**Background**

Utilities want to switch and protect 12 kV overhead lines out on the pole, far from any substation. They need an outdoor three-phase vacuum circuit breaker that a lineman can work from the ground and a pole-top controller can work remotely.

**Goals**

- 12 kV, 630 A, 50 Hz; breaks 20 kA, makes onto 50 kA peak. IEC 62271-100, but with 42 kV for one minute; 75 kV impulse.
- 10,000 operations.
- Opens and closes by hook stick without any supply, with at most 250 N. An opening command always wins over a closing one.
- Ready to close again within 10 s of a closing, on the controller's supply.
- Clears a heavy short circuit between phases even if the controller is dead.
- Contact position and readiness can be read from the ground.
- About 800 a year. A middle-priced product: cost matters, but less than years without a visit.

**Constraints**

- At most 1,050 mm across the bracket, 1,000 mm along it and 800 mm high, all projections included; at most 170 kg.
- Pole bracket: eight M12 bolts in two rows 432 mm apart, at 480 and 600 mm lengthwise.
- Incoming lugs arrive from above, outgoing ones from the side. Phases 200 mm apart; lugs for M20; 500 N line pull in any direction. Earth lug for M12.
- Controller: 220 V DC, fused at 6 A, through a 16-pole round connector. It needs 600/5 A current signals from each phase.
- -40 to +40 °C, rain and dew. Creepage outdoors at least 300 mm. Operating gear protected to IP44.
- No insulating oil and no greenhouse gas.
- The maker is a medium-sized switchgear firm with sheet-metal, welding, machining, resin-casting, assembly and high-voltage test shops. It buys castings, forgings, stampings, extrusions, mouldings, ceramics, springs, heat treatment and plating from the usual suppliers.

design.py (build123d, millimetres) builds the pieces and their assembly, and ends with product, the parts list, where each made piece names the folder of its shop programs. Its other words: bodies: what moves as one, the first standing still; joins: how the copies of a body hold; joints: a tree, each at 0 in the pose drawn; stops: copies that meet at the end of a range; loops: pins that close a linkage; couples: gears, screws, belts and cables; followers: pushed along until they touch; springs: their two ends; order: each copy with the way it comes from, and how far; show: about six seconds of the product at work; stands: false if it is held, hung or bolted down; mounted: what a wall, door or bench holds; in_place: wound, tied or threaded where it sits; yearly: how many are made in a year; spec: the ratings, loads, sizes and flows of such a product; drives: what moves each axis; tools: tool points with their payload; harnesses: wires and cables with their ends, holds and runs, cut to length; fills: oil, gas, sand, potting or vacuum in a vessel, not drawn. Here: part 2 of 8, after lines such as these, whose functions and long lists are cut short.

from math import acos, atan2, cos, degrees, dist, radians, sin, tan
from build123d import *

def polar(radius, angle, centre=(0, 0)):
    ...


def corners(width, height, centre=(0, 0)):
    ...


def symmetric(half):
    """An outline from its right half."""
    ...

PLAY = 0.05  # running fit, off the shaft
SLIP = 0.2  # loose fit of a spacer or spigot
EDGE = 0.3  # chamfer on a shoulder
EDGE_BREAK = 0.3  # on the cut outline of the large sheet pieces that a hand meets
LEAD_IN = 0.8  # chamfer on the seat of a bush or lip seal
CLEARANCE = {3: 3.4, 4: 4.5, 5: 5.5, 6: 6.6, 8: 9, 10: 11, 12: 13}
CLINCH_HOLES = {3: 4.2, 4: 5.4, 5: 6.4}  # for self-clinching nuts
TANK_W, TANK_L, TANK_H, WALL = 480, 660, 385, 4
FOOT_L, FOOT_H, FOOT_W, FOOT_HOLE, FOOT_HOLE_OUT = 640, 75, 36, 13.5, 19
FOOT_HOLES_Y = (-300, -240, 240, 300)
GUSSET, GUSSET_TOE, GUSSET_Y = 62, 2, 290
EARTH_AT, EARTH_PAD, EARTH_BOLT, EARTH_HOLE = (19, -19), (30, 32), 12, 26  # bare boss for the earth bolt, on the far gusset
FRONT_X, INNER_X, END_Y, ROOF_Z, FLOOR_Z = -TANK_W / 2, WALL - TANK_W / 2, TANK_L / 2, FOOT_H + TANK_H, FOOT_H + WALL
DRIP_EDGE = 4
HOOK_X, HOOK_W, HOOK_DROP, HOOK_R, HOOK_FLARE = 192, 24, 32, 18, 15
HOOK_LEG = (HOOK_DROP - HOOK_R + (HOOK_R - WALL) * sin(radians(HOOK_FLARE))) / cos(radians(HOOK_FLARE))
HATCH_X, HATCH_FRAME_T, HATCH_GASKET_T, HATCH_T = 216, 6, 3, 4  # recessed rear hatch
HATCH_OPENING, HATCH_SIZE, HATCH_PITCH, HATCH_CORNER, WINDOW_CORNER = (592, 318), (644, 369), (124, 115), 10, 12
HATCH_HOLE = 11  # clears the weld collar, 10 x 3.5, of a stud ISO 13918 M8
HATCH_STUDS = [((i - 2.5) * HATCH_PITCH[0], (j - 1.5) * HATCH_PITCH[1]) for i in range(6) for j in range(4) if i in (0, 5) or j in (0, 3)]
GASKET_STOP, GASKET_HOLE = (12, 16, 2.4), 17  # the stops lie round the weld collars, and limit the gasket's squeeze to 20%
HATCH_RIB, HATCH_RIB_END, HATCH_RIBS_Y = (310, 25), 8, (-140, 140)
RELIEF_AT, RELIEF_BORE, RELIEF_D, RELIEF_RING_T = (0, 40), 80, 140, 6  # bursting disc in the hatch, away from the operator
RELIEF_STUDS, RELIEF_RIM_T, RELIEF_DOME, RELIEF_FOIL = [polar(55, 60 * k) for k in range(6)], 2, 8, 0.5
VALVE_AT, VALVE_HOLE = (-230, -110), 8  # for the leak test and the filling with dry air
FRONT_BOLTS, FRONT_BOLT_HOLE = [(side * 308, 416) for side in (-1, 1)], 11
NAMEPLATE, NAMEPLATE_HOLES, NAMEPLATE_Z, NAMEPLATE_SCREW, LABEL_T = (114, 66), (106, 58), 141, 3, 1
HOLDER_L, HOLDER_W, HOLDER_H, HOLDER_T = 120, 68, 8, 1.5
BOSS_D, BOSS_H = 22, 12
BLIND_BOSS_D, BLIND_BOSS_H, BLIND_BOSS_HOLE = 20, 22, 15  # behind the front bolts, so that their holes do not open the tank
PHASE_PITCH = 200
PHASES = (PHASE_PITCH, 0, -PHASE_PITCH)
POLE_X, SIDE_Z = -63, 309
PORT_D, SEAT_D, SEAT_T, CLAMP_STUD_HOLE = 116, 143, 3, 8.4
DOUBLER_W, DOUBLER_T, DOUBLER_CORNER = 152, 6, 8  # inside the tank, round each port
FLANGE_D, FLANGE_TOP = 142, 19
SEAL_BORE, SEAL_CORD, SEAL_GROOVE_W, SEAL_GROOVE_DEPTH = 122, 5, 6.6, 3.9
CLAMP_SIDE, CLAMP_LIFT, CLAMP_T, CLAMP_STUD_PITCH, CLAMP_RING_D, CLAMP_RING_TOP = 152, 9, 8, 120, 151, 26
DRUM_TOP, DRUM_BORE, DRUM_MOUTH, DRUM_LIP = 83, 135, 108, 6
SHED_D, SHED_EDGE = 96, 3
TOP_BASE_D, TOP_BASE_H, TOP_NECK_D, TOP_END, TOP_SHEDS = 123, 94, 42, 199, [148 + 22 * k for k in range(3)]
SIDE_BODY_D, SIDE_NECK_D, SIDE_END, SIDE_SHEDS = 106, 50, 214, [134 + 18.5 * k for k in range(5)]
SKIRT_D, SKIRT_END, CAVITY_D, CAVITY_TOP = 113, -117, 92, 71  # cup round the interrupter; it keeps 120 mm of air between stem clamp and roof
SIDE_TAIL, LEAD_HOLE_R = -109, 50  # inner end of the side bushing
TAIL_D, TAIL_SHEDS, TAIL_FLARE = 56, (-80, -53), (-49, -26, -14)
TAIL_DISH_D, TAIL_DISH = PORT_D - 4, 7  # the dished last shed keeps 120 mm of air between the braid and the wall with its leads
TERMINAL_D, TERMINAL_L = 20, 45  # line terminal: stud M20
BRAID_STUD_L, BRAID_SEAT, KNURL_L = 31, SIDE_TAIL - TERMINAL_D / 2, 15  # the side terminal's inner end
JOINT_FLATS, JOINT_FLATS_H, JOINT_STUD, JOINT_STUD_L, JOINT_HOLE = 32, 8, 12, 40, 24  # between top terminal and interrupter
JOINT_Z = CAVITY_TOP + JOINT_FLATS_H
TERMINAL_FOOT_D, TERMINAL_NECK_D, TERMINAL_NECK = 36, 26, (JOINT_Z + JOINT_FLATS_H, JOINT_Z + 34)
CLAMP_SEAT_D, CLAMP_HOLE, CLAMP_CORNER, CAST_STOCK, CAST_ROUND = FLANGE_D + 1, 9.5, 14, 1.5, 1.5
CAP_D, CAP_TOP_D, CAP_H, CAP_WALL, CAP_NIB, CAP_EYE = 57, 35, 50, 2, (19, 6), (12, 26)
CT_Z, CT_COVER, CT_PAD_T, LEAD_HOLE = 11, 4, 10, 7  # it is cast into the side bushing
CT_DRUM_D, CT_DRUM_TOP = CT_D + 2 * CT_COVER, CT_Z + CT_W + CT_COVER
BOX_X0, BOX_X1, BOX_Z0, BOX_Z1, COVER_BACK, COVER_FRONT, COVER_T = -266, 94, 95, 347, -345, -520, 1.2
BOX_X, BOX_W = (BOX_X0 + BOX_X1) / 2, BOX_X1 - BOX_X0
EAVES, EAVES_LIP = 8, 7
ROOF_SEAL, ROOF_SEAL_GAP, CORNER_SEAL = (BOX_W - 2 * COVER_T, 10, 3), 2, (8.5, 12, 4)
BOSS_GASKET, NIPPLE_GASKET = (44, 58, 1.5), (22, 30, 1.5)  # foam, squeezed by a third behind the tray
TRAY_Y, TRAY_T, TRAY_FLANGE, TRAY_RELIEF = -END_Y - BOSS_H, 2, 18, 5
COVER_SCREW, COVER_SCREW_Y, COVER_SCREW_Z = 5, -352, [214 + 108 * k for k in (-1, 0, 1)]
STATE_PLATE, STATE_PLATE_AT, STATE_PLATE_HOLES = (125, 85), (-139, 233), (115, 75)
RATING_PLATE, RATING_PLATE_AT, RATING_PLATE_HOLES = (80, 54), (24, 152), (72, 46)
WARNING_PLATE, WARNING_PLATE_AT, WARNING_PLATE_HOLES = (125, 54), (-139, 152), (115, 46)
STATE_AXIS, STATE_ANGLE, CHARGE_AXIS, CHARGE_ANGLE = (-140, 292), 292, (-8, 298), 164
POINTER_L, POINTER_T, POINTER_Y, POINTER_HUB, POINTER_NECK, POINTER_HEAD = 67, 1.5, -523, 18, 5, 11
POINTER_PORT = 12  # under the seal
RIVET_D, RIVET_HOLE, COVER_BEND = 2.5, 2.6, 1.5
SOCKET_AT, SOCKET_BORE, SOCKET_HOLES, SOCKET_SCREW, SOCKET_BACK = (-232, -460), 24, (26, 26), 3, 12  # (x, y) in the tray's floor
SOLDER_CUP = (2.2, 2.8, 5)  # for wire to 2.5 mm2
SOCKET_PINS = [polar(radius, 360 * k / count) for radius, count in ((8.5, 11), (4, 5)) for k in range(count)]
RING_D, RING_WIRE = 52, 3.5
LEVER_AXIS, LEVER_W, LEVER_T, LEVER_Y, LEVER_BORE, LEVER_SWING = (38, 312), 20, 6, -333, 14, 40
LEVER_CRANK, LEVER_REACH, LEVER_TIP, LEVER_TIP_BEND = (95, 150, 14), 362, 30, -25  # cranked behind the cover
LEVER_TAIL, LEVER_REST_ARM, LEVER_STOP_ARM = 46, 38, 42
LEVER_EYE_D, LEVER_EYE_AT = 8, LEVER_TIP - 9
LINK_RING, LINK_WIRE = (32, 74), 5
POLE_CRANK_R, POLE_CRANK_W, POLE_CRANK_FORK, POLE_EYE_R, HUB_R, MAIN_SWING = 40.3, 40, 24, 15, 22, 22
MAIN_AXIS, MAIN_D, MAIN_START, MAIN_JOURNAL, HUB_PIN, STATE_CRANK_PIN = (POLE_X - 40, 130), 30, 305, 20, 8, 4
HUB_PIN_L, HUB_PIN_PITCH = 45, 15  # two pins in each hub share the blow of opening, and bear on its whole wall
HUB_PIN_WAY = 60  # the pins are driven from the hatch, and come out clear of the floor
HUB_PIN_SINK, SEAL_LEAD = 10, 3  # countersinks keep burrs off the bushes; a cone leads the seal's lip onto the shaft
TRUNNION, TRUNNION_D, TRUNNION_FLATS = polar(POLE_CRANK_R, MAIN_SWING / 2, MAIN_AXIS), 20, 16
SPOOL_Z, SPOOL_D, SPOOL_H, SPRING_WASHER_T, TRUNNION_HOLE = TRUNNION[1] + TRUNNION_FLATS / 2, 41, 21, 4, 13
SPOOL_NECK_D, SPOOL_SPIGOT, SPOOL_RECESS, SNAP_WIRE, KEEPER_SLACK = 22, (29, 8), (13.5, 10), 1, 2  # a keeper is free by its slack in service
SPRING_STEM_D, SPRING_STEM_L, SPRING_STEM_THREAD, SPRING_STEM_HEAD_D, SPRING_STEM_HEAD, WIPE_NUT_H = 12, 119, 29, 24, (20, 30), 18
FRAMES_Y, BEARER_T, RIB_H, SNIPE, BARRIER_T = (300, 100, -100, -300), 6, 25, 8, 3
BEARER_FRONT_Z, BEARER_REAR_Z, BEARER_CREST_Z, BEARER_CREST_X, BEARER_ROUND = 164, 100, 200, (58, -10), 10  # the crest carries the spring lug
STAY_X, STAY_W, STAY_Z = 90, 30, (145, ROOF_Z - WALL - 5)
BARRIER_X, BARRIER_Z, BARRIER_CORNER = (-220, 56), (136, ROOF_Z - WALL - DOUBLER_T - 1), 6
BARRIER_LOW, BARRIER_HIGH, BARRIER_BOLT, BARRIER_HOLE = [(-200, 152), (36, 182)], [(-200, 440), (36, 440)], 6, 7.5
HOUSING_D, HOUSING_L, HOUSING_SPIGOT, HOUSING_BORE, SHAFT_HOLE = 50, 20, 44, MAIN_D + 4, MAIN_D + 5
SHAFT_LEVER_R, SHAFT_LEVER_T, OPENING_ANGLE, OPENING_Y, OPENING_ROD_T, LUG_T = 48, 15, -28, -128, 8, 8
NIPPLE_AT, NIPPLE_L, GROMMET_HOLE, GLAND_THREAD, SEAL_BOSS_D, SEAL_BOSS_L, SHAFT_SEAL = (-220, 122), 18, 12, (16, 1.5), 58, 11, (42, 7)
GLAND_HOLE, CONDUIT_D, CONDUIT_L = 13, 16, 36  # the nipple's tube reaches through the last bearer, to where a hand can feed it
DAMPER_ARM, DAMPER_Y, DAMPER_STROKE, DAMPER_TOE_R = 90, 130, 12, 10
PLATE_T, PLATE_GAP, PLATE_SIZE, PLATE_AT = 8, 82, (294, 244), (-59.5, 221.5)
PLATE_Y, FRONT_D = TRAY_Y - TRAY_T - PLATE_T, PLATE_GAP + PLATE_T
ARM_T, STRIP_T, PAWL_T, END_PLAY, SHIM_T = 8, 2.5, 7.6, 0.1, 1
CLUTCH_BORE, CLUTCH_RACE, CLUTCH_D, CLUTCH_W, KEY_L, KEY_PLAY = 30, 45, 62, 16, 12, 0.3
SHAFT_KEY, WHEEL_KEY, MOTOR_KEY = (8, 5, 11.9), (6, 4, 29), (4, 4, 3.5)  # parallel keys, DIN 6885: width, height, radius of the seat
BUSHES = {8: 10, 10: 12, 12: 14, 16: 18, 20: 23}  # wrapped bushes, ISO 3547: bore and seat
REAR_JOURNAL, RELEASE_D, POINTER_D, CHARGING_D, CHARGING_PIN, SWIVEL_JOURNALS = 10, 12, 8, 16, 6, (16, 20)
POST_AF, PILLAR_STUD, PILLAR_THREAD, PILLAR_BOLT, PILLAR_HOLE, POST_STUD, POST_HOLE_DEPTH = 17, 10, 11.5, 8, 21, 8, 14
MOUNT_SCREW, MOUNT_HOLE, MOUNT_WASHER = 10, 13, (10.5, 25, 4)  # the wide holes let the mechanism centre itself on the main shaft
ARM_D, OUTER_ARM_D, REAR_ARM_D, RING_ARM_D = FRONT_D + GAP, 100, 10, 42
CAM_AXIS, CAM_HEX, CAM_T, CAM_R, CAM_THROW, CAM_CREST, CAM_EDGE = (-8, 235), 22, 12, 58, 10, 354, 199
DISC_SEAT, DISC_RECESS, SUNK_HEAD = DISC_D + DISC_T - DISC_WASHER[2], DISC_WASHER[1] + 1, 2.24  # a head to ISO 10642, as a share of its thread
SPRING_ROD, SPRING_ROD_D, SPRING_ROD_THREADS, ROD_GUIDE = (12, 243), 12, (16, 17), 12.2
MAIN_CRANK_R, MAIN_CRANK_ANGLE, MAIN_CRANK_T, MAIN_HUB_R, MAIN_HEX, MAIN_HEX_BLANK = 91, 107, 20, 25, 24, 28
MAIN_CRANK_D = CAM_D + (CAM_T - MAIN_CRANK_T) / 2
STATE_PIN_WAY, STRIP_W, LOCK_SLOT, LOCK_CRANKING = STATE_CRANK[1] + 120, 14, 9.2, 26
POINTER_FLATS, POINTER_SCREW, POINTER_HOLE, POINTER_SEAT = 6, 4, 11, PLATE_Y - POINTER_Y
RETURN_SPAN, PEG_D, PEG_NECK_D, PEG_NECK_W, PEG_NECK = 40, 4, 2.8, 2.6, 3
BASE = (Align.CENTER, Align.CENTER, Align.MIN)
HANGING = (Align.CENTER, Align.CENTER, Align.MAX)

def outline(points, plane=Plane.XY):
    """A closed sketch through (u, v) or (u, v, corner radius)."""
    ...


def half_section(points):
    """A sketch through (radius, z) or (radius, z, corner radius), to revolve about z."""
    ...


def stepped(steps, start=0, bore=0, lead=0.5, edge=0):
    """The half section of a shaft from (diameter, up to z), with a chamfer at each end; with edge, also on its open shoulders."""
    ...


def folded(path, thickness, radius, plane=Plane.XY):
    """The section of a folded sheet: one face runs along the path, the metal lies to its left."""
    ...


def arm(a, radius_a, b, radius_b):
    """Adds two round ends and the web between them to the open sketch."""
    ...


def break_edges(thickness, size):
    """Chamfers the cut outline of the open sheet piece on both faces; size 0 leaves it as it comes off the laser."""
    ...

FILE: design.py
def pierce(diameter, *places):
    """Cuts round holes in the open sketch, at its origin if no place is given."""
    with Locations(*(places or [(0, 0)])):
        Circle(diameter / 2, mode=Mode.SUBTRACT)


def drill(diameter, depth, start, way):
    """Drills a blind hole in the open part, with the drill's point."""
    with Locations(Plane(start, z_dir=way)):
        Cylinder(diameter / 2, depth, align=BASE, mode=Mode.SUBTRACT)
        with Locations((0, 0, depth)):
            Cone(0.4 * diameter, 0, 0.24 * diameter, align=BASE, mode=Mode.SUBTRACT)


def cross_hole(diameter, z, angle=90, length=60):
    """Drills the open part through its axis, for a pin."""
    with Locations(Plane((0, 0, z), z_dir=(*polar(1, angle), 0))):
        Cylinder(diameter / 2, length, mode=Mode.SUBTRACT)


def hexagon(across_flats, mode=Mode.ADD):
    RegularPolygon(across_flats / 2, 6, major_radius=False, mode=mode)


def cam_hexagon():
    """The hole in cam and ratchet; its corners are rounded for the quench."""
    return outline([(*polar(CAM_HEX / 2 / cos(radians(30)), 60 * k), 1) for k in range(6)])


def cut_hexagon(across_flats, start, end, angle=0):
    """Mills a length of the open shaft to a hexagon."""
    with BuildSketch(Plane.XY.offset(start).rotated((0, 0, angle))) as waste:
        Circle(across_flats)
        hexagon(across_flats, Mode.SUBTRACT)
    extrude(waste.sketch, end - start, mode=Mode.SUBTRACT)


def cut_flats(across_flats, start, end):
    """Mills two spanner flats, which look along y, on a length of the open part."""
    with Locations([(0, side * across_flats, start) for side in (-1, 1)]):
        Box(2 * across_flats, across_flats, end - start, align=BASE, mode=Mode.SUBTRACT)


def ring(bore, outside, length):
    """Washers, spacers and bushes; coil springs and bellows at their fitted length."""
    with BuildPart() as part:
        with BuildSketch():
            Circle(outside / 2)
            pierce(bore)
        extrude(amount=length)
    return part.part


def sleeve(bore, outside, length, lead=0.5):
    """Turned rollers and spacers, chamfered inside and out."""
    with BuildPart() as part:
        add(ring(bore, outside, length))
        chamfer(part.edges().filter_by(GeomType.CIRCLE), lead)
    return part.part


def panel(size, thickness, corner, hole, places, window=None):
    with BuildPart() as part:
        with BuildSketch():
            RectangleRounded(*size, corner)
            pierce(hole, *places)
            if window:
                RectangleRounded(*window, WINDOW_CORNER, mode=Mode.SUBTRACT)
        extrude(amount=thickness)
    return part.part


# Standard parts

HEX = {4: (7, 2.8, 3.2), 6: (10, 4, 5.2), 8: (13, 5.3, 6.8), 10: (16, 6.4, 8.4), 12: (18, 7.5, 10.8), 20: (30, 12.5, 18)}  # across flats, head, nut
WASHERS = {6: (6.4, 12, 1.6), 8: (8.4, 16, 1.6), 10: (10.5, 20, 2), 12: (13, 24, 2.5), 16: (17, 30, 3), 20: (21, 37, 3)}
CONICAL_WASHERS = {8: (8.4, 18, 2), 12: (13, 29, 3), 20: (21, 40, 3.2)}  # on the current joints, as they sit tightened
SPLIT_WASHER = (8.1, 14.8, 2)  # DIN 127 M8
PAN_HEADS = {3: (5.6, 2.4), 4: (8, 3.1), 5: (9.5, 3.7)}
CLIPS = {3.2: (7, 0.6), 6: (12, 0.7), 8: (16, 1), 10: (20, 1.2), 12: (23, 1.3)}


def hex_body(across_flats, height):
    """Adds a chamfered hexagon, standing on z = 0, to the open part."""
    flat, tip = across_flats / 2 - 0.1, across_flats * 0.6
    with BuildSketch() as section:
        hexagon(across_flats)
    extrude(section.sketch, height)
    edge = 0.6 * (tip - flat)
    revolve(half_section([(0, 0), (flat, 0), (tip, edge), (tip, height - edge), (flat, height), (0, height)]), mode=Mode.INTERSECT)


def make_bolt(d, length):
    with BuildPart() as bolt:
        hex_body(*HEX[d][:2])
        Cylinder(d / 2, length, align=HANGING)
    return bolt.part


def make_nut(d, thin=False):
    with BuildPart() as nut:
        hex_body(HEX[d][0], d / 2 if thin else HEX[d][2])
        Hole(d / 2)
    return nut.part


def make_wipe_nut():
    """DIN 6330; it stands out of the crank's fork, for a spanner."""
    with BuildPart() as nut:
        hex_body(HEX[SPRING_STEM_D][0], WIPE_NUT_H)
        Hole(SPRING_STEM_D / 2)
    return nut.part


def make_dome_nut():
    with BuildPart() as nut:
        hex_body(HEX[10][0], 8)
        revolve(half_section([(0, 8), (7.6, 8), (7.6, 20, 7.3), (0, 20)]))
        Cylinder(5, 12, align=BASE, mode=Mode.SUBTRACT)
    return nut.part


def make_washer(d):
    return ring(*WASHERS[d])


def make_split_washer():
    """As it sits tightened."""
    bore, outside, thickness = SPLIT_WASHER
    with BuildPart() as washer:
        add(ring(bore, outside, thickness))
        Box(outside, thickness / 2, thickness, align=(Align.MIN, Align.CENTER, Align.MIN), mode=Mode.SUBTRACT)
    return washer.part


def make_pan_screw(d, length):
    head, high = PAN_HEADS[d]
    with BuildPart() as screw:
        revolve(half_section([(0, -length), (d / 2, -length), (d / 2, 0), (head / 2, 0), (head / 2, high, 0.55 * high), (0, high)]))
        with BuildSketch(Plane.XY.offset(high)):
            Rectangle(0.9 * d, 0.2 * d)
            Rectangle(0.2 * d, 0.9 * d)
        extrude(amount=-high / 2, mode=Mode.SUBTRACT)
    return screw.part


def make_pin(d, length):
    with BuildPart() as pin:
        revolve(stepped([(d, length)], lead=d / 10))
    return pin.part


def make_spring_pin(d, length):
    """ISO 8752, as it sits in its hole."""
    with BuildPart() as pin:
        revolve(stepped([(d, length)], bore=0.6 * d, lead=d / 10))
        Box(d, d / 20, length, align=(Align.MIN, Align.CENTER, Align.MIN), mode=Mode.SUBTRACT)
    return pin.part


def make_stud(d, length, head=0):
    """Weld stud; one with a head is put through the sheet and welded tight behind it."""
    foot = [(0, -2), (head / 2, -2, 1), (head / 2, 0)] if head else [(0, 0)]
    with BuildPart() as stud:
        revolve(half_section([*foot, (d / 2, 0), (d / 2, length - d / 10), (0.4 * d, length), (0, length)]))
    return stud.part


def make_rivet(d, grip):
    head, high = 0.875 * d, 0.6 * d
    with BuildPart() as rivet:
        revolve(half_section([(0, high), (head, high, 0.95 * high), (head, 0), (d / 2, 0), (d / 2, -grip), (head, -grip), (head, -grip - high, 0.95 * high),
                              (0, -grip - high)]))
    return rivet.part


def make_clinch_nut(d):
    outside, height = {3: (6.3, 1.5), 4: (7.9, 2), 5: (8.7, 2)}[d]
    with BuildPart() as nut:
        Cylinder(outside / 2, height, align=BASE)
        Cylinder(CLINCH_HOLES[d] / 2, 0.9, align=HANGING)
        Hole(d / 2)
    return nut.part


def make_key(width, height, seat):
    """As it lies on the +x side of its shaft, about z = 0."""
    with BuildPart() as key:
        with BuildSketch(Plane.YZ.offset(seat)):
            SlotOverall(KEY_L, width, rotation=90)
        extrude(amount=height)
    return key.part


def make_square_key(length, width, height, seat):
    """Form B, as it lies on the +x side of its shaft, from z = 0."""
    with BuildPart() as key:
        with Locations((seat, 0)):
            Box(height, width, length, align=(Align.MIN, Align.CENTER, Align.MIN))
    return key.part


def keyway(width, height, seat):
    """Cuts the way for a key in the bore of the open sketch."""
    Rectangle(seat + height + KEY_PLAY, width, align=(Align.MIN, Align.CENTER), mode=Mode.SUBTRACT)


def make_clutch_inner_ring():
    with BuildPart() as race:
        with BuildSketch():
            Circle(CLUTCH_RACE / 2)
            pierce(CLUTCH_BORE)
            keyway(*SHAFT_KEY)
        extrude(amount=CLUTCH_W)
    return race.part


def make_clutch_outer_ring():
    with BuildPart() as race:
        add(ring(CLUTCH_RACE + 2 * PLAY, CLUTCH_D, CLUTCH_W))
        add(make_square_key(CLUTCH_W, *WHEEL_KEY), mode=Mode.SUBTRACT)
    return race.part


def make_o_ring(bore, cord):
    with BuildPart() as seal:
        Torus((bore + cord) / 2, cord / 2)
    return seal.part


def make_snap_ring():
    """DIN 7993 A, of round wire."""
    with BuildPart() as snap:
        Torus(SPRING_STEM_D / 2, SNAP_WIRE / 2)
        Box(SPRING_STEM_D, 3 * SNAP_WIRE, 2 * SNAP_WIRE, align=(Align.MIN, Align.CENTER, Align.CENTER), mode=Mode.SUBTRACT)
    return snap.part


def hex_socket(across_flats, top, depth):
    with BuildSketch(Plane.XY.offset(top)) as socket:
        hexagon(across_flats)
    extrude(socket.sketch, -depth, mode=Mode.SUBTRACT)


def make_cap_screw(d, length):
    head, socket = {6: (10, 5), 10: (16, 8)}[d]
    with BuildPart() as screw:
        revolve(stepped([(d, 0), (head, d)], -length))
        hex_socket(socket, d, 0.55 * d)
    return screw.part


def make_button_screw(d, length):
    head, high, socket = {4: (7.6, 2.2, 2.5)}[d]
    with BuildPart() as screw:
        revolve(half_section([(0, -length), (d / 2, -length), (d / 2, 0), (head / 2, 0), (head / 2, high, 0.9 * high), (0, high)]))
        hex_socket(socket, high, 0.6 * high)
    return screw.part


def make_sunk_screw(d, length):
    head = SUNK_HEAD * d / 2
    with BuildPart() as screw:
        revolve(half_section([(0, -length), (d / 2, -length), (d / 2, d / 2 - head), (head, 0), (0, 0)]))
        hex_socket({5: 3, 8: 5}[d], 0, 0.44 * d)
    return screw.part


def make_shoulder_screw(d, grip):
    """DIN 923; the origin is under the shoulder."""
    shoulder, head, high, thread = {5: (7, 11, 2.7, 7), 6: (8, 13, 3.1, 9), 10: (13, 20, 4.6, 13.5)}[d]
    top = grip + high
    with BuildPart() as screw:
        revolve(stepped([(d, 0), (shoulder - PLAY, top - high), (head, top)], -thread))
        with Locations((0, 0, top)):
            Box(head, d / 4, high / 2, align=HANGING, mode=Mode.SUBTRACT)
    return screw.part


def make_clip(groove):
    outside, thickness = CLIPS[groove]
    with BuildPart() as clip:
        with BuildSketch():
            Circle(outside / 2)
            pierce(groove)
            Polygon((0, 0), polar(outside, -26), polar(outside, 26), align=None, mode=Mode.SUBTRACT)
        extrude(amount=thickness)
    return clip.part


def make_peg(length, d=PEG_D, neck=PEG_NECK_D):
    """Grooved anchor pin; the origin is at the neck that takes the spring's hook, the shank points to -z."""
    with BuildPart() as peg:
        revolve(stepped([(d, -PEG_NECK_W / 2), (neck, PEG_NECK_W / 2), (d, PEG_NECK)], PEG_NECK - length, lead=0.4))
    return peg.part


def make_p_clip(bore, thickness, tab, width, screw):
    """The origin is under its hole; the wires run along x."""
    centre = (tab, bore / 2 + thickness)
    with BuildPart() as clip:
        with BuildSketch(Plane.YZ):
            with Locations((-width / 2, 0)):
                Rectangle(tab + width / 2, 2 * thickness, align=Align.MIN)
            with Locations(centre):
                Circle(bore / 2 + thickness)
            pierce(bore, centre)
        extrude(amount=width / 2, both=True)
        Hole(CLEARANCE[screw] / 2)
    return clip.part


def plate_bush(bore):
    return ring(bore, BUSHES[bore], PLATE_T)


def make_spring(spring):
    return ring(spring["outer"] - 2 * spring["wire"], spring["outer"], spring["fitted_length"])


def make_tension_spring(spring):
    wire, outer, length = spring["wire"], spring["outer"], spring["fitted_length"]
    eye = (outer - wire) / 2
    with BuildPart() as coil:
        with Locations((0, 0, 1.5 * eye)):
            add(ring(outer - 2 * wire, outer, length - 3 * eye))
        with BuildSketch(Plane.XZ), Locations((0, eye), (0, length - eye)):
            Circle(outer / 2)
            Circle(outer / 2 - wire, mode=Mode.SUBTRACT)
        extrude(amount=wire / 2, both=True)
        Box(2 * outer, 2 * outer, length, align=BASE, mode=Mode.INTERSECT)
    return coil.part


# Tank


def port(mode=Mode.ADD):
    Circle(PORT_D / 2, mode=mode)
    with GridLocations(CLAMP_STUD_PITCH, CLAMP_STUD_PITCH, 2, 2):
        Circle(CLAMP_STUD_HOLE / 2, mode=mode)


def make_tank_shell(edge_break=EDGE_BREAK):
    """Roof and front in one fold, non-magnetic since it surrounds each phase; the origin is the middle of their outer corner."""
    with BuildPart() as shell:
        extrude(folded([(TANK_W + DRIP_EDGE, 0), (0, 0), (0, -TANK_H)], WALL, WALL, Plane.XZ), END_Y, both=True)
        with BuildSketch():
            with Locations([(POLE_X - FRONT_X, y) for y in PHASES]):
                port()
        extrude(amount=-WALL, mode=Mode.SUBTRACT)
        with BuildSketch(Plane.YZ):
            with Locations([(y, SIDE_Z - ROOF_Z) for y in PHASES]):
                port()
            with Locations([(y, z - ROOF_Z) for y, z in FRONT_BOLTS]):
                Circle(FRONT_BOLT_HOLE / 2)
        extrude(amount=WALL, mode=Mode.SUBTRACT)
        break_edges(WALL, edge_break)
    return shell.part


def make_tank_floor(edge_break=EDGE_BREAK):
    with BuildPart() as floor:
        Box(TANK_W - WALL, TANK_L, WALL, align=BASE)
        break_edges(WALL, edge_break)
    return floor.part


def end_outline():
    return outline([(INNER_X, FLOOR_Z), (-FRONT_X, FLOOR_Z), (-FRONT_X, ROOF_Z - WALL), (INNER_X, ROOF_Z - WALL, WALL)])


def make_end_wall(edge_break=EDGE_BREAK):
    with BuildPart() as wall:
        extrude(end_outline(), WALL)
        break_edges(WALL, edge_break)
    return wall.part


def make_hatch_frame():
    with BuildPart() as frame:
        with BuildSketch():
            Rectangle(TANK_L - 2 * WALL, TANK_H - 2 * WALL)
            RectangleRounded(*HATCH_OPENING, WINDOW_CORNER, mode=Mode.SUBTRACT)
        extrude(amount=HATCH_FRAME_T)
    return frame.part


def make_hatch_gasket():
    return panel(HATCH_SIZE, HATCH_GASKET_T, HATCH_CORNER, GASKET_HOLE, HATCH_STUDS, HATCH_OPENING)


def make_hatch():
    with BuildPart() as hatch:
        with BuildSketch():
            RectangleRounded(*HATCH_SIZE, HATCH_CORNER)
            pierce(HATCH_HOLE, *HATCH_STUDS)
            pierce(RELIEF_BORE, RELIEF_AT)
            pierce(VALVE_HOLE, VALVE_AT)
        extrude(amount=HATCH_T)
    return hatch.part


def make_hatch_rib():
    """Welded on edge inside the hatch, against the swing of the air's pressure with the weather."""
    length, height = HATCH_RIB
    half = [(length / 2, 0), (length / 2, HATCH_RIB_END), (length / 2 - 2 * height, height, height)]
    with BuildPart() as rib:
        extrude(outline(symmetric(half)), WALL / 2, both=True)
    return rib.part


def relief_flange(thickness):
    """Adds the ring that the relief's studs pass through to the open part."""
    with BuildSketch() as rim:
        Circle(RELIEF_D / 2)
        pierce(RELIEF_BORE)
        pierce(HATCH_HOLE, *RELIEF_STUDS)
    extrude(rim.sketch, thickness)


def make_relief_ring():
    with BuildPart() as clamp:
        relief_flange(RELIEF_RING_T)
    return clamp.part


def make_bursting_disc():
    """A domed foil between two bonded gaskets."""
    rim, low = RELIEF_BORE / 2, (RELIEF_RIM_T - RELIEF_FOIL) / 2
    with BuildPart() as disc:
        relief_flange(RELIEF_RIM_T)
        with BuildSketch(Plane.XZ):
            with BuildLine():
                inner, outer = [TangentArc((0, z + RELIEF_DOME), (rim, z), tangent=(1, 0)) for z in (low, low + RELIEF_FOIL)]
                Line(inner @ 0, outer @ 0)
                Line(inner @ 1, outer @ 1)
            make_face()
        revolve()
    return disc.part


def make_filling_valve():
    """M10 with a bonded seal, under its screw cap."""
    with BuildPart() as valve:
        hex_body(*HEX[10][:2])
        revolve(stepped([(10, 1), (8, 9), (10, 20)], -9, lead=1))
    return valve.part


def make_foot(edge_break=EDGE_BREAK):
    """The origin is under the heel; the flange points to +x and takes M12 bolts of the pole bracket."""
    with BuildPart() as foot:
        extrude(folded([(-WALL, FOOT_H), (-WALL, 0), (FOOT_W, 0)], WALL, WALL, Plane.XZ), FOOT_L / 2, both=True)
        with Locations([(FOOT_HOLE_OUT, y, WALL) for y in FOOT_HOLES_Y]):
            Hole(FOOT_HOLE / 2)
        break_edges(WALL, edge_break)
    return foot.part


def make_gusset():
    with BuildPart() as gusset:
        extrude(outline([(0, 0), (0, -GUSSET), (GUSSET_TOE, -GUSSET), (GUSSET, -GUSSET_TOE), (GUSSET, 0)]), WALL / 2, both=True)
    return gusset.part


def make_earth_pad():
    """Stainless, welded all round and left bare; tapped M12 for the earth lug."""
    with BuildPart() as pad:
        revolve(stepped([EARTH_PAD]))
        drill(EARTH_BOLT, EARTH_HOLE, (0, 0, EARTH_PAD[1]), (0, 0, -1))
    return pad.part


def make_lifting_hook():
    """An upturned U for a sling; the origin is on the wall, level with its crown."""
    centre, inner = (HOOK_R, -HOOK_R), HOOK_R - WALL
    with BuildPart() as hook:
        with BuildSketch(Plane.XZ):
            with BuildLine():
                outer_end, inner_end = polar(HOOK_R, HOOK_FLARE, centre), polar(inner, HOOK_FLARE, centre)
                ThreePointArc(outer_end, (HOOK_R, 0), (0, -HOOK_R))
                Polyline((0, -HOOK_R), (0, -HOOK_DROP), (WALL, -HOOK_DROP), (WALL, -HOOK_R))
                ThreePointArc((WALL, -HOOK_R), (HOOK_R, -WALL), inner_end)
                Polyline(inner_end, polar(HOOK_LEG, HOOK_FLARE - 90, inner_end), polar(HOOK_LEG, HOOK_FLARE - 90, outer_end), outer_end)
            make_face()
        extrude(amount=HOOK_W / 2, both=True)
    return hook.part


def make_seat_ring():
    return ring(PORT_D, SEAT_D, SEAT_T)


def make_boss():
    """Tapped M10."""
    with BuildPart() as boss:
        revolve(stepped([(BOSS_D, BOSS_H)], bore=PILLAR_STUD))
    return boss.part


def make_mounting_boss():
    """Tapped M10; faced after welding, square to the main shaft's bores."""
    with BuildPart() as boss:
        revolve(stepped([(BOSS_D, BOSS_H)], bore=MOUNT_SCREW, lead=(0.5, 0)))
    return boss.part


def make_blind_boss():
    """Tapped M10."""
    with BuildPart() as boss:
        revolve(stepped([(BLIND_BOSS_D, 0)], -BLIND_BOSS_H))
        drill(PILLAR_STUD, BLIND_BOSS_HOLE, (0, 0, 0), (0, 0, -1))
    return boss.part

def make_plate_holder():
    """Both ends are folded down and tacked to the tank's front; the nameplate's holes are tapped M3."""
    with BuildPart() as holder:
        extrude(folded([(HOLDER_L / 2, 0), (HOLDER_L / 2, HOLDER_H), (-HOLDER_L / 2, HOLDER_H), (-HOLDER_L / 2, 0)], HOLDER_T, HOLDER_T, Plane.XZ),
                HOLDER_W / 2, both=True)
        with Locations(corners(*NAMEPLATE_HOLES)):
            Hole(NAMEPLATE_SCREW / 2)
    return holder.part


def make_nameplate():
    return panel(NAMEPLATE, LABEL_T, 2, CLEARANCE[NAMEPLATE_SCREW], corners(*NAMEPLATE_HOLES))


# Bushings


def shed_points(neck_d, heights, under, over, root):
    """The outline from the neck below the first shed to the rim of the last."""
    points = []
    for z in heights:
        low, high = z - SHED_EDGE / 2, z + SHED_EDGE / 2
        points += [(neck_d / 2, low - under, root), (SHED_D / 2, low, 1.3), (SHED_D / 2, high, 1.3), (neck_d / 2, high + over, root)]
    return points[:-1]


def flange_points():
    """The sealing face with its O-ring groove, and the rim that the clamp bears on."""
    inner, outer = SEAL_BORE / 2, SEAL_BORE / 2 + SEAL_GROOVE_W
    floor = SEAT_T + SEAL_GROOVE_DEPTH
    return [(inner, SEAT_T), (inner + 0.2, floor), (outer - 0.2, floor), (outer, SEAT_T), (FLANGE_D / 2, SEAT_T, 1), (FLANGE_D / 2, FLANGE_TOP, 1)]


def top_terminal_section():
    (low, high), rod_r, end = TERMINAL_NECK, TERMINAL_D / 2, TOP_END + TERMINAL_L
    return half_section([(0, JOINT_Z), (TERMINAL_FOOT_D / 2, JOINT_Z), (TERMINAL_FOOT_D / 2, low, 3), (TERMINAL_NECK_D / 2, low, 1.5),
                         (TERMINAL_NECK_D / 2, high, 3), (rod_r, high + 6, 3), (rod_r, end - 1.5), (rod_r - 1.5, end), (0, end)])


def make_top_terminal():
    """Its silvered foot is tightened on the interrupter by the flats, M12 at 60 N m, before both are cast in; flats and knurl key it in the resin."""
    with BuildPart() as rod:
        revolve(top_terminal_section())
        cut_flats(JOINT_FLATS, JOINT_Z, TERMINAL_NECK[0])
        drill(JOINT_STUD, JOINT_HOLE, (0, 0, JOINT_Z), (0, 0, 1))
    return rod.part


def make_top_bushing():
    """An embedded pole: it is cast round the terminal and the jacketed interrupter."""
    with BuildPart() as bushing:
        revolve(half_section([(0, CAVITY_TOP), (CAVITY_D / 2 - 1, CAVITY_TOP, 4), (CAVITY_D / 2 + 1, SKIRT_END, 2), (SKIRT_D / 2 - 1, SKIRT_END, 3),
                              (SKIRT_D / 2, SEAT_T), *flange_points(),
                              (TOP_BASE_D / 2, FLANGE_TOP), (TOP_BASE_D / 2 - 0.5, TOP_BASE_H - 1, 8), (TOP_NECK_D / 2, TOP_BASE_H + 1, 4),
                              *shed_points(TOP_NECK_D, TOP_SHEDS, 1, 4, 2), (CAP_D / 2 + 2, TOP_END), (0, TOP_END)]))
        add(make_top_terminal(), mode=Mode.SUBTRACT)
        add(make_fixed_stem(), mode=Mode.SUBTRACT)
        Hole(TERMINAL_D / 2)
    return bushing.part


def make_side_terminal():
    """Drawn bar, M20 at both ends; a knurl behind each thread keys it in the resin."""
    with BuildPart() as rod:
        revolve(stepped([(TERMINAL_D, SIDE_END + TERMINAL_L)], SIDE_TAIL - BRAID_STUD_L, lead=1.5))
    return rod.part


def make_side_bushing():
    """Cast round the terminal and the ring transformer; the sleeved leads pass the port in a groove, where its edge cannot pinch them."""
    tail, body, face, (neck, flare, shoulder) = TAIL_D / 2, SIDE_BODY_D / 2, DRUM_TOP - 1, TAIL_FLARE
    dish = [(tail - 2, SIDE_TAIL, 3), *[(TAIL_DISH_D / 2, SIDE_TAIL - TAIL_DISH + z, 1.3) for z in (0, SHED_EDGE)], (tail, SIDE_TAIL + TAIL_DISH, 3)]
    with BuildPart() as bushing:
        revolve(half_section([(0, SIDE_TAIL), *dish, *shed_points(TAIL_D, TAIL_SHEDS, 2, 2, 3), (tail, neck, 3), (tail + 2, flare, 8),
                              (body, shoulder, 6), (body, SEAT_T), *flange_points(), (CT_DRUM_D / 2, FLANGE_TOP), (CT_DRUM_D / 2, CT_DRUM_TOP, 2),
                              (body, CT_DRUM_TOP), (body, face, 2), (SIDE_NECK_D / 2, face + 1, 8),
                              *shed_points(SIDE_NECK_D, SIDE_SHEDS, 2.5, 3, 3), (CAP_D / 2 + 2, SIDE_END), (0, SIDE_END)]))
        add(make_side_terminal(), mode=Mode.SUBTRACT)
        add(ct_envelope(), mode=Mode.SUBTRACT)
        with Locations((0, -LEAD_HOLE_R, CT_Z)):  # way for the transformer's leads, potted tight and drawn open
            Hole(LEAD_HOLE / 2, CT_Z - SEAT_T)
        with BuildSketch(Plane.XY.offset(SEAT_T)), Locations((0, -LEAD_HOLE_R - LEAD_HOLE / 2)):
            SlotCenterToCenter(LEAD_HOLE, LEAD_HOLE, rotation=90)
        extrude(amount=flare - SEAT_T, mode=Mode.SUBTRACT)
    return bushing.part


def clamp_body(top, draft):
    """Adds the ring, blended into its square corner-bolted flange, to the open part."""
    radius, deck = CLAMP_RING_D / 2, CLAMP_LIFT + CLAMP_T
    revolve(half_section([(0, CLAMP_LIFT), (CLAMP_SIDE, CLAMP_LIFT), (CLAMP_SIDE, deck), (radius, deck, CAST_ROUND),
                          (radius - (top - deck) * tan(radians(draft)), top, CAST_ROUND), (0, top)]))
    with BuildSketch(Plane.XY.offset(CLAMP_LIFT)) as square:
        RectangleRounded(CLAMP_SIDE + 1, CLAMP_SIDE + 1, CLAMP_CORNER)
    extrude(square.sketch, top - CLAMP_LIFT, taper=draft, mode=Mode.INTERSECT)


def clamp_flange_casting():
    with BuildPart() as flange:
        clamp_body(CLAMP_RING_TOP, 2)
        revolve(clamp_room([(TOP_BASE_D / 2 + 1.4, FLANGE_TOP - CAST_STOCK), (TOP_BASE_D / 2 + 1, CLAMP_RING_TOP), (0, CLAMP_RING_TOP)]), mode=Mode.SUBTRACT)
    return flange.part


def ring_housing_casting():
    with BuildPart() as housing:
        clamp_body(DRUM_TOP, 1)
        revolve(clamp_room([(DRUM_BORE / 2 + 0.8, FLANGE_TOP - CAST_STOCK), (DRUM_BORE / 2 - 0.6, DRUM_TOP - DRUM_LIP, 3),
                            (DRUM_MOUTH / 2 + 0.3, DRUM_TOP - DRUM_LIP), (DRUM_MOUTH / 2, DRUM_TOP), (0, DRUM_TOP)]), mode=Mode.SUBTRACT)
    return housing.part


def clamp_room(above):
    """The half section of the cored room, with stock on the seat."""
    seat = CLAMP_SEAT_D / 2 - CAST_STOCK
    return half_section([(0, CLAMP_LIFT), (seat + 0.4, CLAMP_LIFT), (seat, FLANGE_TOP - CAST_STOCK, 1), *above])


def machined_clamp(casting):
    """The seat for the bushing's flange, and four holes for the studs. The ears stand free: their nuts get 5 N m, which flattens the lock washers."""
    with BuildPart() as clamp:
        add(casting)
        Cylinder(CLAMP_SEAT_D / 2, FLANGE_TOP, align=BASE, mode=Mode.SUBTRACT)
        with Locations(corners(CLAMP_STUD_PITCH, CLAMP_STUD_PITCH)):
            Hole(CLAMP_HOLE / 2)
    return clamp.part


def make_clamp_flange():
    return machined_clamp(clamp_flange_casting())


def make_ring_housing():
    return machined_clamp(ring_housing_casting())


def cap_shell():
    """Its socket grips the end of the stud."""
    foot, top, nib = CAP_D / 2, CAP_TOP_D / 2, CAP_NIB[0] / 2
    grip, mouth, ceiling, crown = TERMINAL_D / 2 - 0.1, TERMINAL_L - 12, CAP_H - 3, CAP_H + CAP_NIB[1]
    with BuildPart() as shell:
        revolve(half_section([(foot - CAP_WALL, 0), (foot + 1, 0), (foot + 1, 2.5, 0.8), (foot - 0.5, 3), (top, CAP_H, 3), (nib, CAP_H), (nib, crown, 1),
                              (0, crown), (0, crown - CAP_WALL), (nib - CAP_WALL, crown - CAP_WALL), (nib - CAP_WALL, ceiling), (grip, ceiling),
                              (grip, mouth), (grip + CAP_WALL, mouth), (grip + CAP_WALL + 0.5, ceiling), (top - CAP_WALL + 0.6, ceiling)]))
    return shell.part


def cap_eye():
    """The keyhole by which the line leaves the cap."""
    diameter, height = CAP_EYE
    with BuildSketch(Plane.XZ.offset(TERMINAL_D / 2 + 2 * CAP_WALL)) as eye:
        with Locations((0, height)):
            Circle(diameter / 2)
        Rectangle(1, height, align=(Align.CENTER, Align.MIN))
    return eye.sketch


def make_terminal_cap():
    with BuildPart() as cap:
        add(cap_shell())
        extrude(cap_eye(), CAP_D / 2, mode=Mode.SUBTRACT)
    return cap.part


# Mechanism cover and what is worked from the ground


def make_cover(edge_break=EDGE_BREAK):
    """Front and sides; the origin is the middle of the front's lower edge."""
    deep, half = COVER_BACK - COVER_FRONT, BOX_W / 2
    with BuildPart() as cover:
        extrude(folded([(-half, deep), (-half, 0), (half, 0), (half, deep)], COVER_T, COVER_BEND), BOX_Z1 - COVER_T - BOX_Z0)
        with BuildSketch(Plane.XZ):
            with Locations((-BOX_X, -BOX_Z0)):
                with Locations(STATE_AXIS, CHARGE_AXIS):
                    Circle(POINTER_PORT / 2)
                with Locations(RIVETS):
                    Circle(RIVET_HOLE / 2)
        extrude(amount=-COVER_T, mode=Mode.SUBTRACT)
        with BuildSketch(Plane.YZ):
            with Locations([(COVER_SCREW_Y - COVER_FRONT, z - BOX_Z0) for z in COVER_SCREW_Z]):
                Circle(CLEARANCE[COVER_SCREW] / 2)
        extrude(amount=half, both=True, mode=Mode.SUBTRACT)
        break_edges(COVER_T, edge_break)
    return cover.part


def make_cover_roof(edge_break=EDGE_BREAK):
    """Lips turned down at the front and sides; the origin is the middle of the top's front edge."""
    deep, half, notch = TRAY_Y - COVER_FRONT + EAVES, BOX_W / 2 + EAVES, 3
    with BuildPart() as roof:
        extrude(folded([(half, -EAVES_LIP), (half, 0), (-half, 0), (-half, -EAVES_LIP)], COVER_T, COVER_BEND, Plane.XZ.offset(-deep)), deep - notch)
        extrude(folded([(notch + 1, 0), (0, 0), (0, -EAVES_LIP)], COVER_T, COVER_BEND, Plane.YZ), half - notch, both=True)
        break_edges(COVER_T, edge_break)
    return roof.part


def foam_pad(length, width, thickness):
    """Self-adhesive closed-cell foam."""
    with BuildPart() as pad:
        with BuildSketch():
            RectangleRounded(length, width, 1)
        extrude(amount=thickness)
    return pad.part


def make_roof_seal():
    """Between the roof and the tray's top edge."""
    return foam_pad(*ROOF_SEAL)


def make_corner_seal():
    """Tucked under the tray's flange, it closes the bend relief in a rear corner."""
    return foam_pad(*CORNER_SEAL)


def make_boss_gasket():
    """Closes the main shaft's hole in the tray."""
    return ring(*BOSS_GASKET)


def make_nipple_gasket():
    """Closes the wire nipple's hole in the tray."""
    return ring(*NIPPLE_GASKET)


def make_state_plate():
    return panel(STATE_PLATE, LABEL_T, 1, RIVET_HOLE, corners(*STATE_PLATE_HOLES))


def make_rating_plate():
    return panel(RATING_PLATE, LABEL_T, 1, RIVET_HOLE, corners(*RATING_PLATE_HOLES))


def make_warning_plate():
    """Black on yellow: before this cover is taken off, open the breaker, and isolate and earth the line on both sides."""
    return panel(WARNING_PLATE, LABEL_T, 1, RIVET_HOLE, corners(*WARNING_PLATE_HOLES))


def make_pointer():
    barb = POINTER_L - POINTER_HEAD
    with BuildPart() as pointer:
        with BuildSketch():
            arm((0, 0), POINTER_HUB / 2, (barb, 0), POINTER_NECK / 2)
            Polygon((barb, -POINTER_HEAD / 2), (POINTER_L, -0.4), (POINTER_L, 0.4), (barb, POINTER_HEAD / 2), align=None)
            RectangleRounded(POINTER_D + SLIP, POINTER_FLATS + SLIP, 0.5, mode=Mode.SUBTRACT)
        extrude(amount=POINTER_T)
    return pointer.part


def make_charging_lever(edge_break=EDGE_BREAK):
    """Flat bar with a cranked middle and a set tip; its tail rests on a boss."""
    start, end, rise = LEVER_CRANK
    half, tip = LEVER_W / 2, polar(LEVER_TIP, LEVER_TIP_BEND, (LEVER_REACH, 0))
    with BuildPart() as lever:
        extrude(folded([(-LEVER_TAIL - 2, 0), (LEVER_REACH, 0), tip], LEVER_T, LEVER_T + 1, Plane.XZ), 2 * LEVER_W, both=True)
        extrude(outline([(-LEVER_TAIL, -half, 3), (start, -half, 20), (end, rise - half, 20), (tip[0] + LEVER_T, rise - half),
                         (tip[0] + LEVER_T, rise + half), (end, rise + half, 20), (start, half, 20), (-LEVER_TAIL, half, 3)]),
                LEVER_TIP, both=True, mode=Mode.INTERSECT)
        fillet([e for e in lever.edges() if e.center().X > tip[0] - LEVER_T and abs(e.length - LEVER_T) < 0.01], 5)
        Cylinder(LEVER_BORE / 2 + LEVER_T + 1, LEVER_T, align=BASE)
        Hole(LEVER_BORE / 2)
        eye = polar(LEVER_EYE_AT, LEVER_TIP_BEND, (LEVER_REACH, 0))
        with Locations(Location((eye[0], rise, eye[1]), (0, -LEVER_TIP_BEND, 0))):
            Cylinder(LEVER_EYE_D / 2, 4 * LEVER_T, mode=Mode.SUBTRACT)
        break_edges(LEVER_T, edge_break)
    return lever.part


def make_lever_ring():
    """Butt-welded; the origin is the middle of the wire at the top."""
    with BuildPart() as link:
        with BuildSketch(Plane.YZ, mode=Mode.PRIVATE) as course:
            with Locations((0, -LINK_RING[1] / 2)):
                SlotOverall(LINK_RING[1], LINK_RING[0], rotation=90)
        with BuildSketch(Plane.XY.offset(-LINK_RING[1] / 2)):
            with Locations((0, LINK_RING[0] / 2)):
                Circle(LINK_WIRE / 2)
        sweep(path=course.sketch.wire())
    return link.part


def make_pull_ring():
    """The origin is the middle of the wire at the top."""
    with BuildPart() as pull:
        with Locations((0, 0, -RING_D / 2)):
            Torus(RING_D / 2, RING_WIRE / 2, rotation=(0, 90, 0))
    return pull.part


def make_socket():
    """16-pole panel socket under its screw cap; the flange's upper face is z = 0."""
    with BuildPart() as socket:
        revolve(half_section([(0, -20), (14, -20, 2), (14, -7), (12.5, -7), (12.5, 0), (11.5, 0), (11.5, SOCKET_BACK), (0, SOCKET_BACK)]))
        with BuildSketch():
            RectangleRounded(34, 34, 4)
            pierce(CLEARANCE[SOCKET_SCREW], *corners(*SOCKET_HOLES))
        extrude(amount=-2)
        cup = ring(*SOLDER_CUP)
        with Locations([(*pin, SOCKET_BACK) for pin in SOCKET_PINS]):
            add(cup)
    return socket.part


# Inside the tank


def make_drive_wall(edge_break=EDGE_BREAK):
    with BuildPart() as wall:
        with BuildSketch():
            add(end_outline())
            pierce(HOUSING_SPIGOT + SLIP, MAIN_AXIS)
            pierce(CONDUIT_D + SLIP, NIPPLE_AT)
        extrude(amount=WALL)
        break_edges(WALL, edge_break)
    return wall.part


def weld_boss_points(plate, rim, length, seat, stock):
    """From the spigot in the plate, round the outside, to the foot of the seat's lead-in, which is turned before welding."""
    spigot = HOUSING_SPIGOT / 2
    return [(spigot - EDGE, -plate), (spigot, EDGE - plate), (spigot, 0), (rim, 0), (rim, length - EDGE), (rim - EDGE, length), (seat + LEAD_IN, length),
            (seat - stock, length - LEAD_IN - stock)]


def seal_boss_section(stock=0):
    """The stock is left on the wall of the seal's seat."""
    seat, floor, rim = SHAFT_SEAL[0] / 2, SEAL_BOSS_L - SHAFT_SEAL[1], SEAL_BOSS_D / 2
    return half_section([(SHAFT_HOLE / 2, floor), (SHAFT_HOLE / 2, -WALL), *weld_boss_points(WALL, rim, SEAL_BOSS_L, seat, stock), (seat - stock, floor)])


def make_seal_boss():
    """Bored after welding, in one line with the bearing housings."""
    with BuildPart() as boss:
        revolve(seal_boss_section())
    return boss.part


def wire_nipple_section():
    return stepped([(CONDUIT_D, 0), (NIPPLE_GASKET[1], SEAL_BOSS_L), (BOSS_D, NIPPLE_L)], -CONDUIT_L, bore=GROMMET_HOLE)


def make_wire_nipple():
    """Tapped M16 x 1.5 for the gland."""
    with BuildPart() as nipple:
        revolve(wire_nipple_section())
        drill(GLAND_THREAD[0], GLAND_HOLE, (0, 0, NIPPLE_L), (0, 0, -1))
    return nipple.part


def make_grommet():
    with BuildPart() as grommet:
        revolve(stepped([(18, 0), (GROMMET_HOLE + 0.4, WALL + 10)], -2, bore=8))
    return grommet.part


def make_gland():
    with BuildPart() as gland:
        revolve(half_section([(0, -8), (8, -8), (8, 0), (7.6, 0), (7.6, 5.5), (10.6, 5.5), (10.6, 20), (7.6, 25), (0, 25)]))
        with BuildSketch():
            hexagon(19)
        extrude(amount=3.5)
        Hole(4)
    return gland.part


def make_floor_bearer():
    """Spans from the front wall to the hatch frame; its corner is sniped for the floor's seam."""
    ramp = BEARER_CREST_X[1] - (BEARER_CREST_Z - BEARER_FRONT_Z)
    with BuildPart() as bearer:
        with BuildSketch():
            add(outline([(INNER_X, FLOOR_Z + SNIPE), (INNER_X + SNIPE, FLOOR_Z), (HATCH_X, FLOOR_Z), (HATCH_X, BEARER_REAR_Z),
                         *[(x, BEARER_CREST_Z, BEARER_ROUND) for x in BEARER_CREST_X], (ramp, BEARER_FRONT_Z, BEARER_ROUND), (INNER_X, BEARER_FRONT_Z)]))
            pierce(HOUSING_SPIGOT + SLIP, MAIN_AXIS)
            pierce(CONDUIT_D + 3, NIPPLE_AT)
            pierce(BARRIER_BOLT, *BARRIER_LOW)
        extrude(amount=BEARER_T / 2, both=True)
    return bearer.part


def make_roof_rib():
    top = ROOF_Z - WALL
    with BuildPart() as rib:
        with BuildSketch():
            add(outline([(INNER_X + SNIPE, top), (INNER_X, top - SNIPE), (INNER_X, top - RIB_H), (HATCH_X, top - RIB_H), (HATCH_X, top)]))
            pierce(BARRIER_BOLT, *BARRIER_HIGH)
        extrude(amount=BEARER_T / 2, both=True)
    return rib.part


def doubler(length, thickness):
    with BuildPart() as plate:
        with BuildSketch():
            RectangleRounded(DOUBLER_W, length, DOUBLER_CORNER)
            port(Mode.SUBTRACT)
        extrude(amount=thickness)
    return plate.part


def make_roof_doubler():
    """Leads the contact force from a pole's four studs into the ribs on either side."""
    return doubler(PHASE_PITCH - BEARER_T, DOUBLER_T)


def make_wall_doubler():
    """Keeps a side bushing's seat flat under the pull of its studs and of the line."""
    return doubler(DOUBLER_W, WALL)


def make_stay():
    """Ties a roof rib to the shaft's bearer against the contact force; for the outer ribs the end walls do so."""
    with BuildPart() as stay:
        with BuildSketch():
            RectangleRounded(STAY_W, STAY_Z[1] - STAY_Z[0], BEARER_T / 2, align=(Align.CENTER, Align.MIN))
        extrude(amount=BEARER_T)
    return stay.part


def make_barrier():
    """Parts the phases from each other and from the end walls; its top edge is notched for the doubler's seam."""
    (front, rear), (low, high) = BARRIER_X, BARRIER_Z
    with BuildPart() as barrier:
        with BuildSketch():
            with Locations((front, low)):
                RectangleRounded(rear - front, high - low, BARRIER_CORNER, align=Align.MIN)
            with Locations((POLE_X, high)):
                RectangleRounded(DOUBLER_W + 2 * SNIPE, 2 * SNIPE, BARRIER_CORNER, mode=Mode.SUBTRACT)
            pierce(HOUSING_D + 2 * SNIPE, MAIN_AXIS)
            pierce(BARRIER_HOLE, *BARRIER_LOW, *BARRIER_HIGH)
        extrude(amount=BARRIER_T / 2, both=True)
    return barrier.part


def bearing_housing_section(stock=0):
    """The stock is left on the bush's seat."""
    return half_section([(HOUSING_BORE / 2 - stock, -BEARER_T), *weld_boss_points(BEARER_T, HOUSING_D / 2, HOUSING_L, HOUSING_BORE / 2, stock)])


def make_bearing_housing():
    """Welded into its bearer; all four are then bored in one line."""
    with BuildPart() as housing:
        revolve(bearing_housing_section())
    return housing.part


OPENING_HUB, DAMPER_HUB = (OPENING_Y + (OPENING_ROD_T + SHAFT_LEVER_T) / 2 + END_PLAY, OPENING_ANGLE), (DAMPER_Y, MAIN_SWING)
POLE_CRANK_PINS, LEVER_HUB_PINS = (-HUB_PIN_PITCH / 2, HUB_PIN_PITCH / 2), (0, HUB_PIN_PITCH)
HUB_PINS_Y = [y - z for hubs, pins in ((PHASES, POLE_CRANK_PINS), ((OPENING_HUB[0], DAMPER_Y), LEVER_HUB_PINS)) for y in hubs for z in pins]


def main_shaft_section():
    """z is the depth in the mechanism."""
    r, blank, journal = (MAIN_D - PLAY) / 2, MAIN_HEX_BLANK / 2, (MAIN_JOURNAL - PLAY) / 2
    start, step, end = PLATE_Y - MAIN_START, MAIN_CRANK_D + MAIN_CRANK_T, ARM_D + ARM_T + 3
    return half_section([(0, start), (r - 1.5, start), (r, start + 1.5), (r, MAIN_CRANK_D - SEAL_LEAD), (blank, MAIN_CRANK_D), (blank, step - EDGE),
                         (blank - EDGE, step), (journal, step), (journal, end - 1.5), (journal - 1.5, end), (0, end)])


HUB_PIN_MOUTHS = [Plane((*polar((MAIN_D - PLAY) / 2, way), PLATE_Y - y), z_dir=(*polar(1, way), 0))
                  for y in HUB_PINS_Y for way in (HUB_PIN_WAY, HUB_PIN_WAY + 180)]


def make_main_shaft():
    with BuildPart() as shaft:
        revolve(main_shaft_section())
        cut_hexagon(MAIN_HEX - PLAY, MAIN_CRANK_D, MAIN_CRANK_D + MAIN_CRANK_T, MAIN_CRANK_ANGLE)
        with Locations(HUB_PIN_MOUTHS):
            CounterSinkHole(HUB_PIN / 2, HUB_PIN_SINK / 2, MAIN_D, 90)
        cross_hole(STATE_CRANK_PIN, ARM_D + ARM_T / 2, STATE_PIN_WAY)
    return shaft.part


def make_pole_crank():
    with BuildPart() as crank:
        with BuildSketch():
            arm((0, 0), HUB_R, (POLE_CRANK_R, 0), POLE_EYE_R)
            pierce(MAIN_D)
            pierce(TRUNNION_D, (POLE_CRANK_R, 0))
        extrude(amount=POLE_CRANK_W / 2, both=True)
        with Locations((HUB_R, 0)):
            Box(POLE_CRANK_R, 2 * HUB_R, POLE_CRANK_FORK, align=(Align.MIN, Align.CENTER, Align.CENTER), mode=Mode.SUBTRACT)
        for z in POLE_CRANK_PINS:
            cross_hole(HUB_PIN, z, HUB_PIN_WAY - MAIN_SWING / 2)
    return crank.part


def trunnion_section():
    return stepped([(TRUNNION_D - PLAY, POLE_CRANK_W / 2)], -POLE_CRANK_W / 2)


def make_trunnion():
    """The spring stem slides through it; spool and nut bear on its flats."""
    with BuildPart() as trunnion:
        revolve(trunnion_section())
        with Locations([(0, side * (TRUNNION_FLATS + 4) / 2) for side in (-1, 1)]):
            Box(TRUNNION_D, 4, POLE_CRANK_FORK, mode=Mode.SUBTRACT)
        cross_hole(TRUNNION_HOLE, 0)
    return trunnion.part


def spring_spool_section():
    return stepped([(SPOOL_NECK_D, SPOOL_H - SPRING_WASHER_T), (SPOOL_D, SPOOL_H), (SPOOL_SPIGOT[0], SPOOL_H + SPOOL_SPIGOT[1])],
                   bore=ROD_GUIDE, edge=EDGE)


def make_spring_spool():
    """Its recess closes over the stem's snap ring, which keeps the spring preloaded while the pole is out of the tank."""
    with BuildPart() as spool:
        revolve(spring_spool_section())
        Cylinder(SPOOL_RECESS[0] / 2, SPOOL_RECESS[1], align=BASE, mode=Mode.SUBTRACT)
    return spool.part
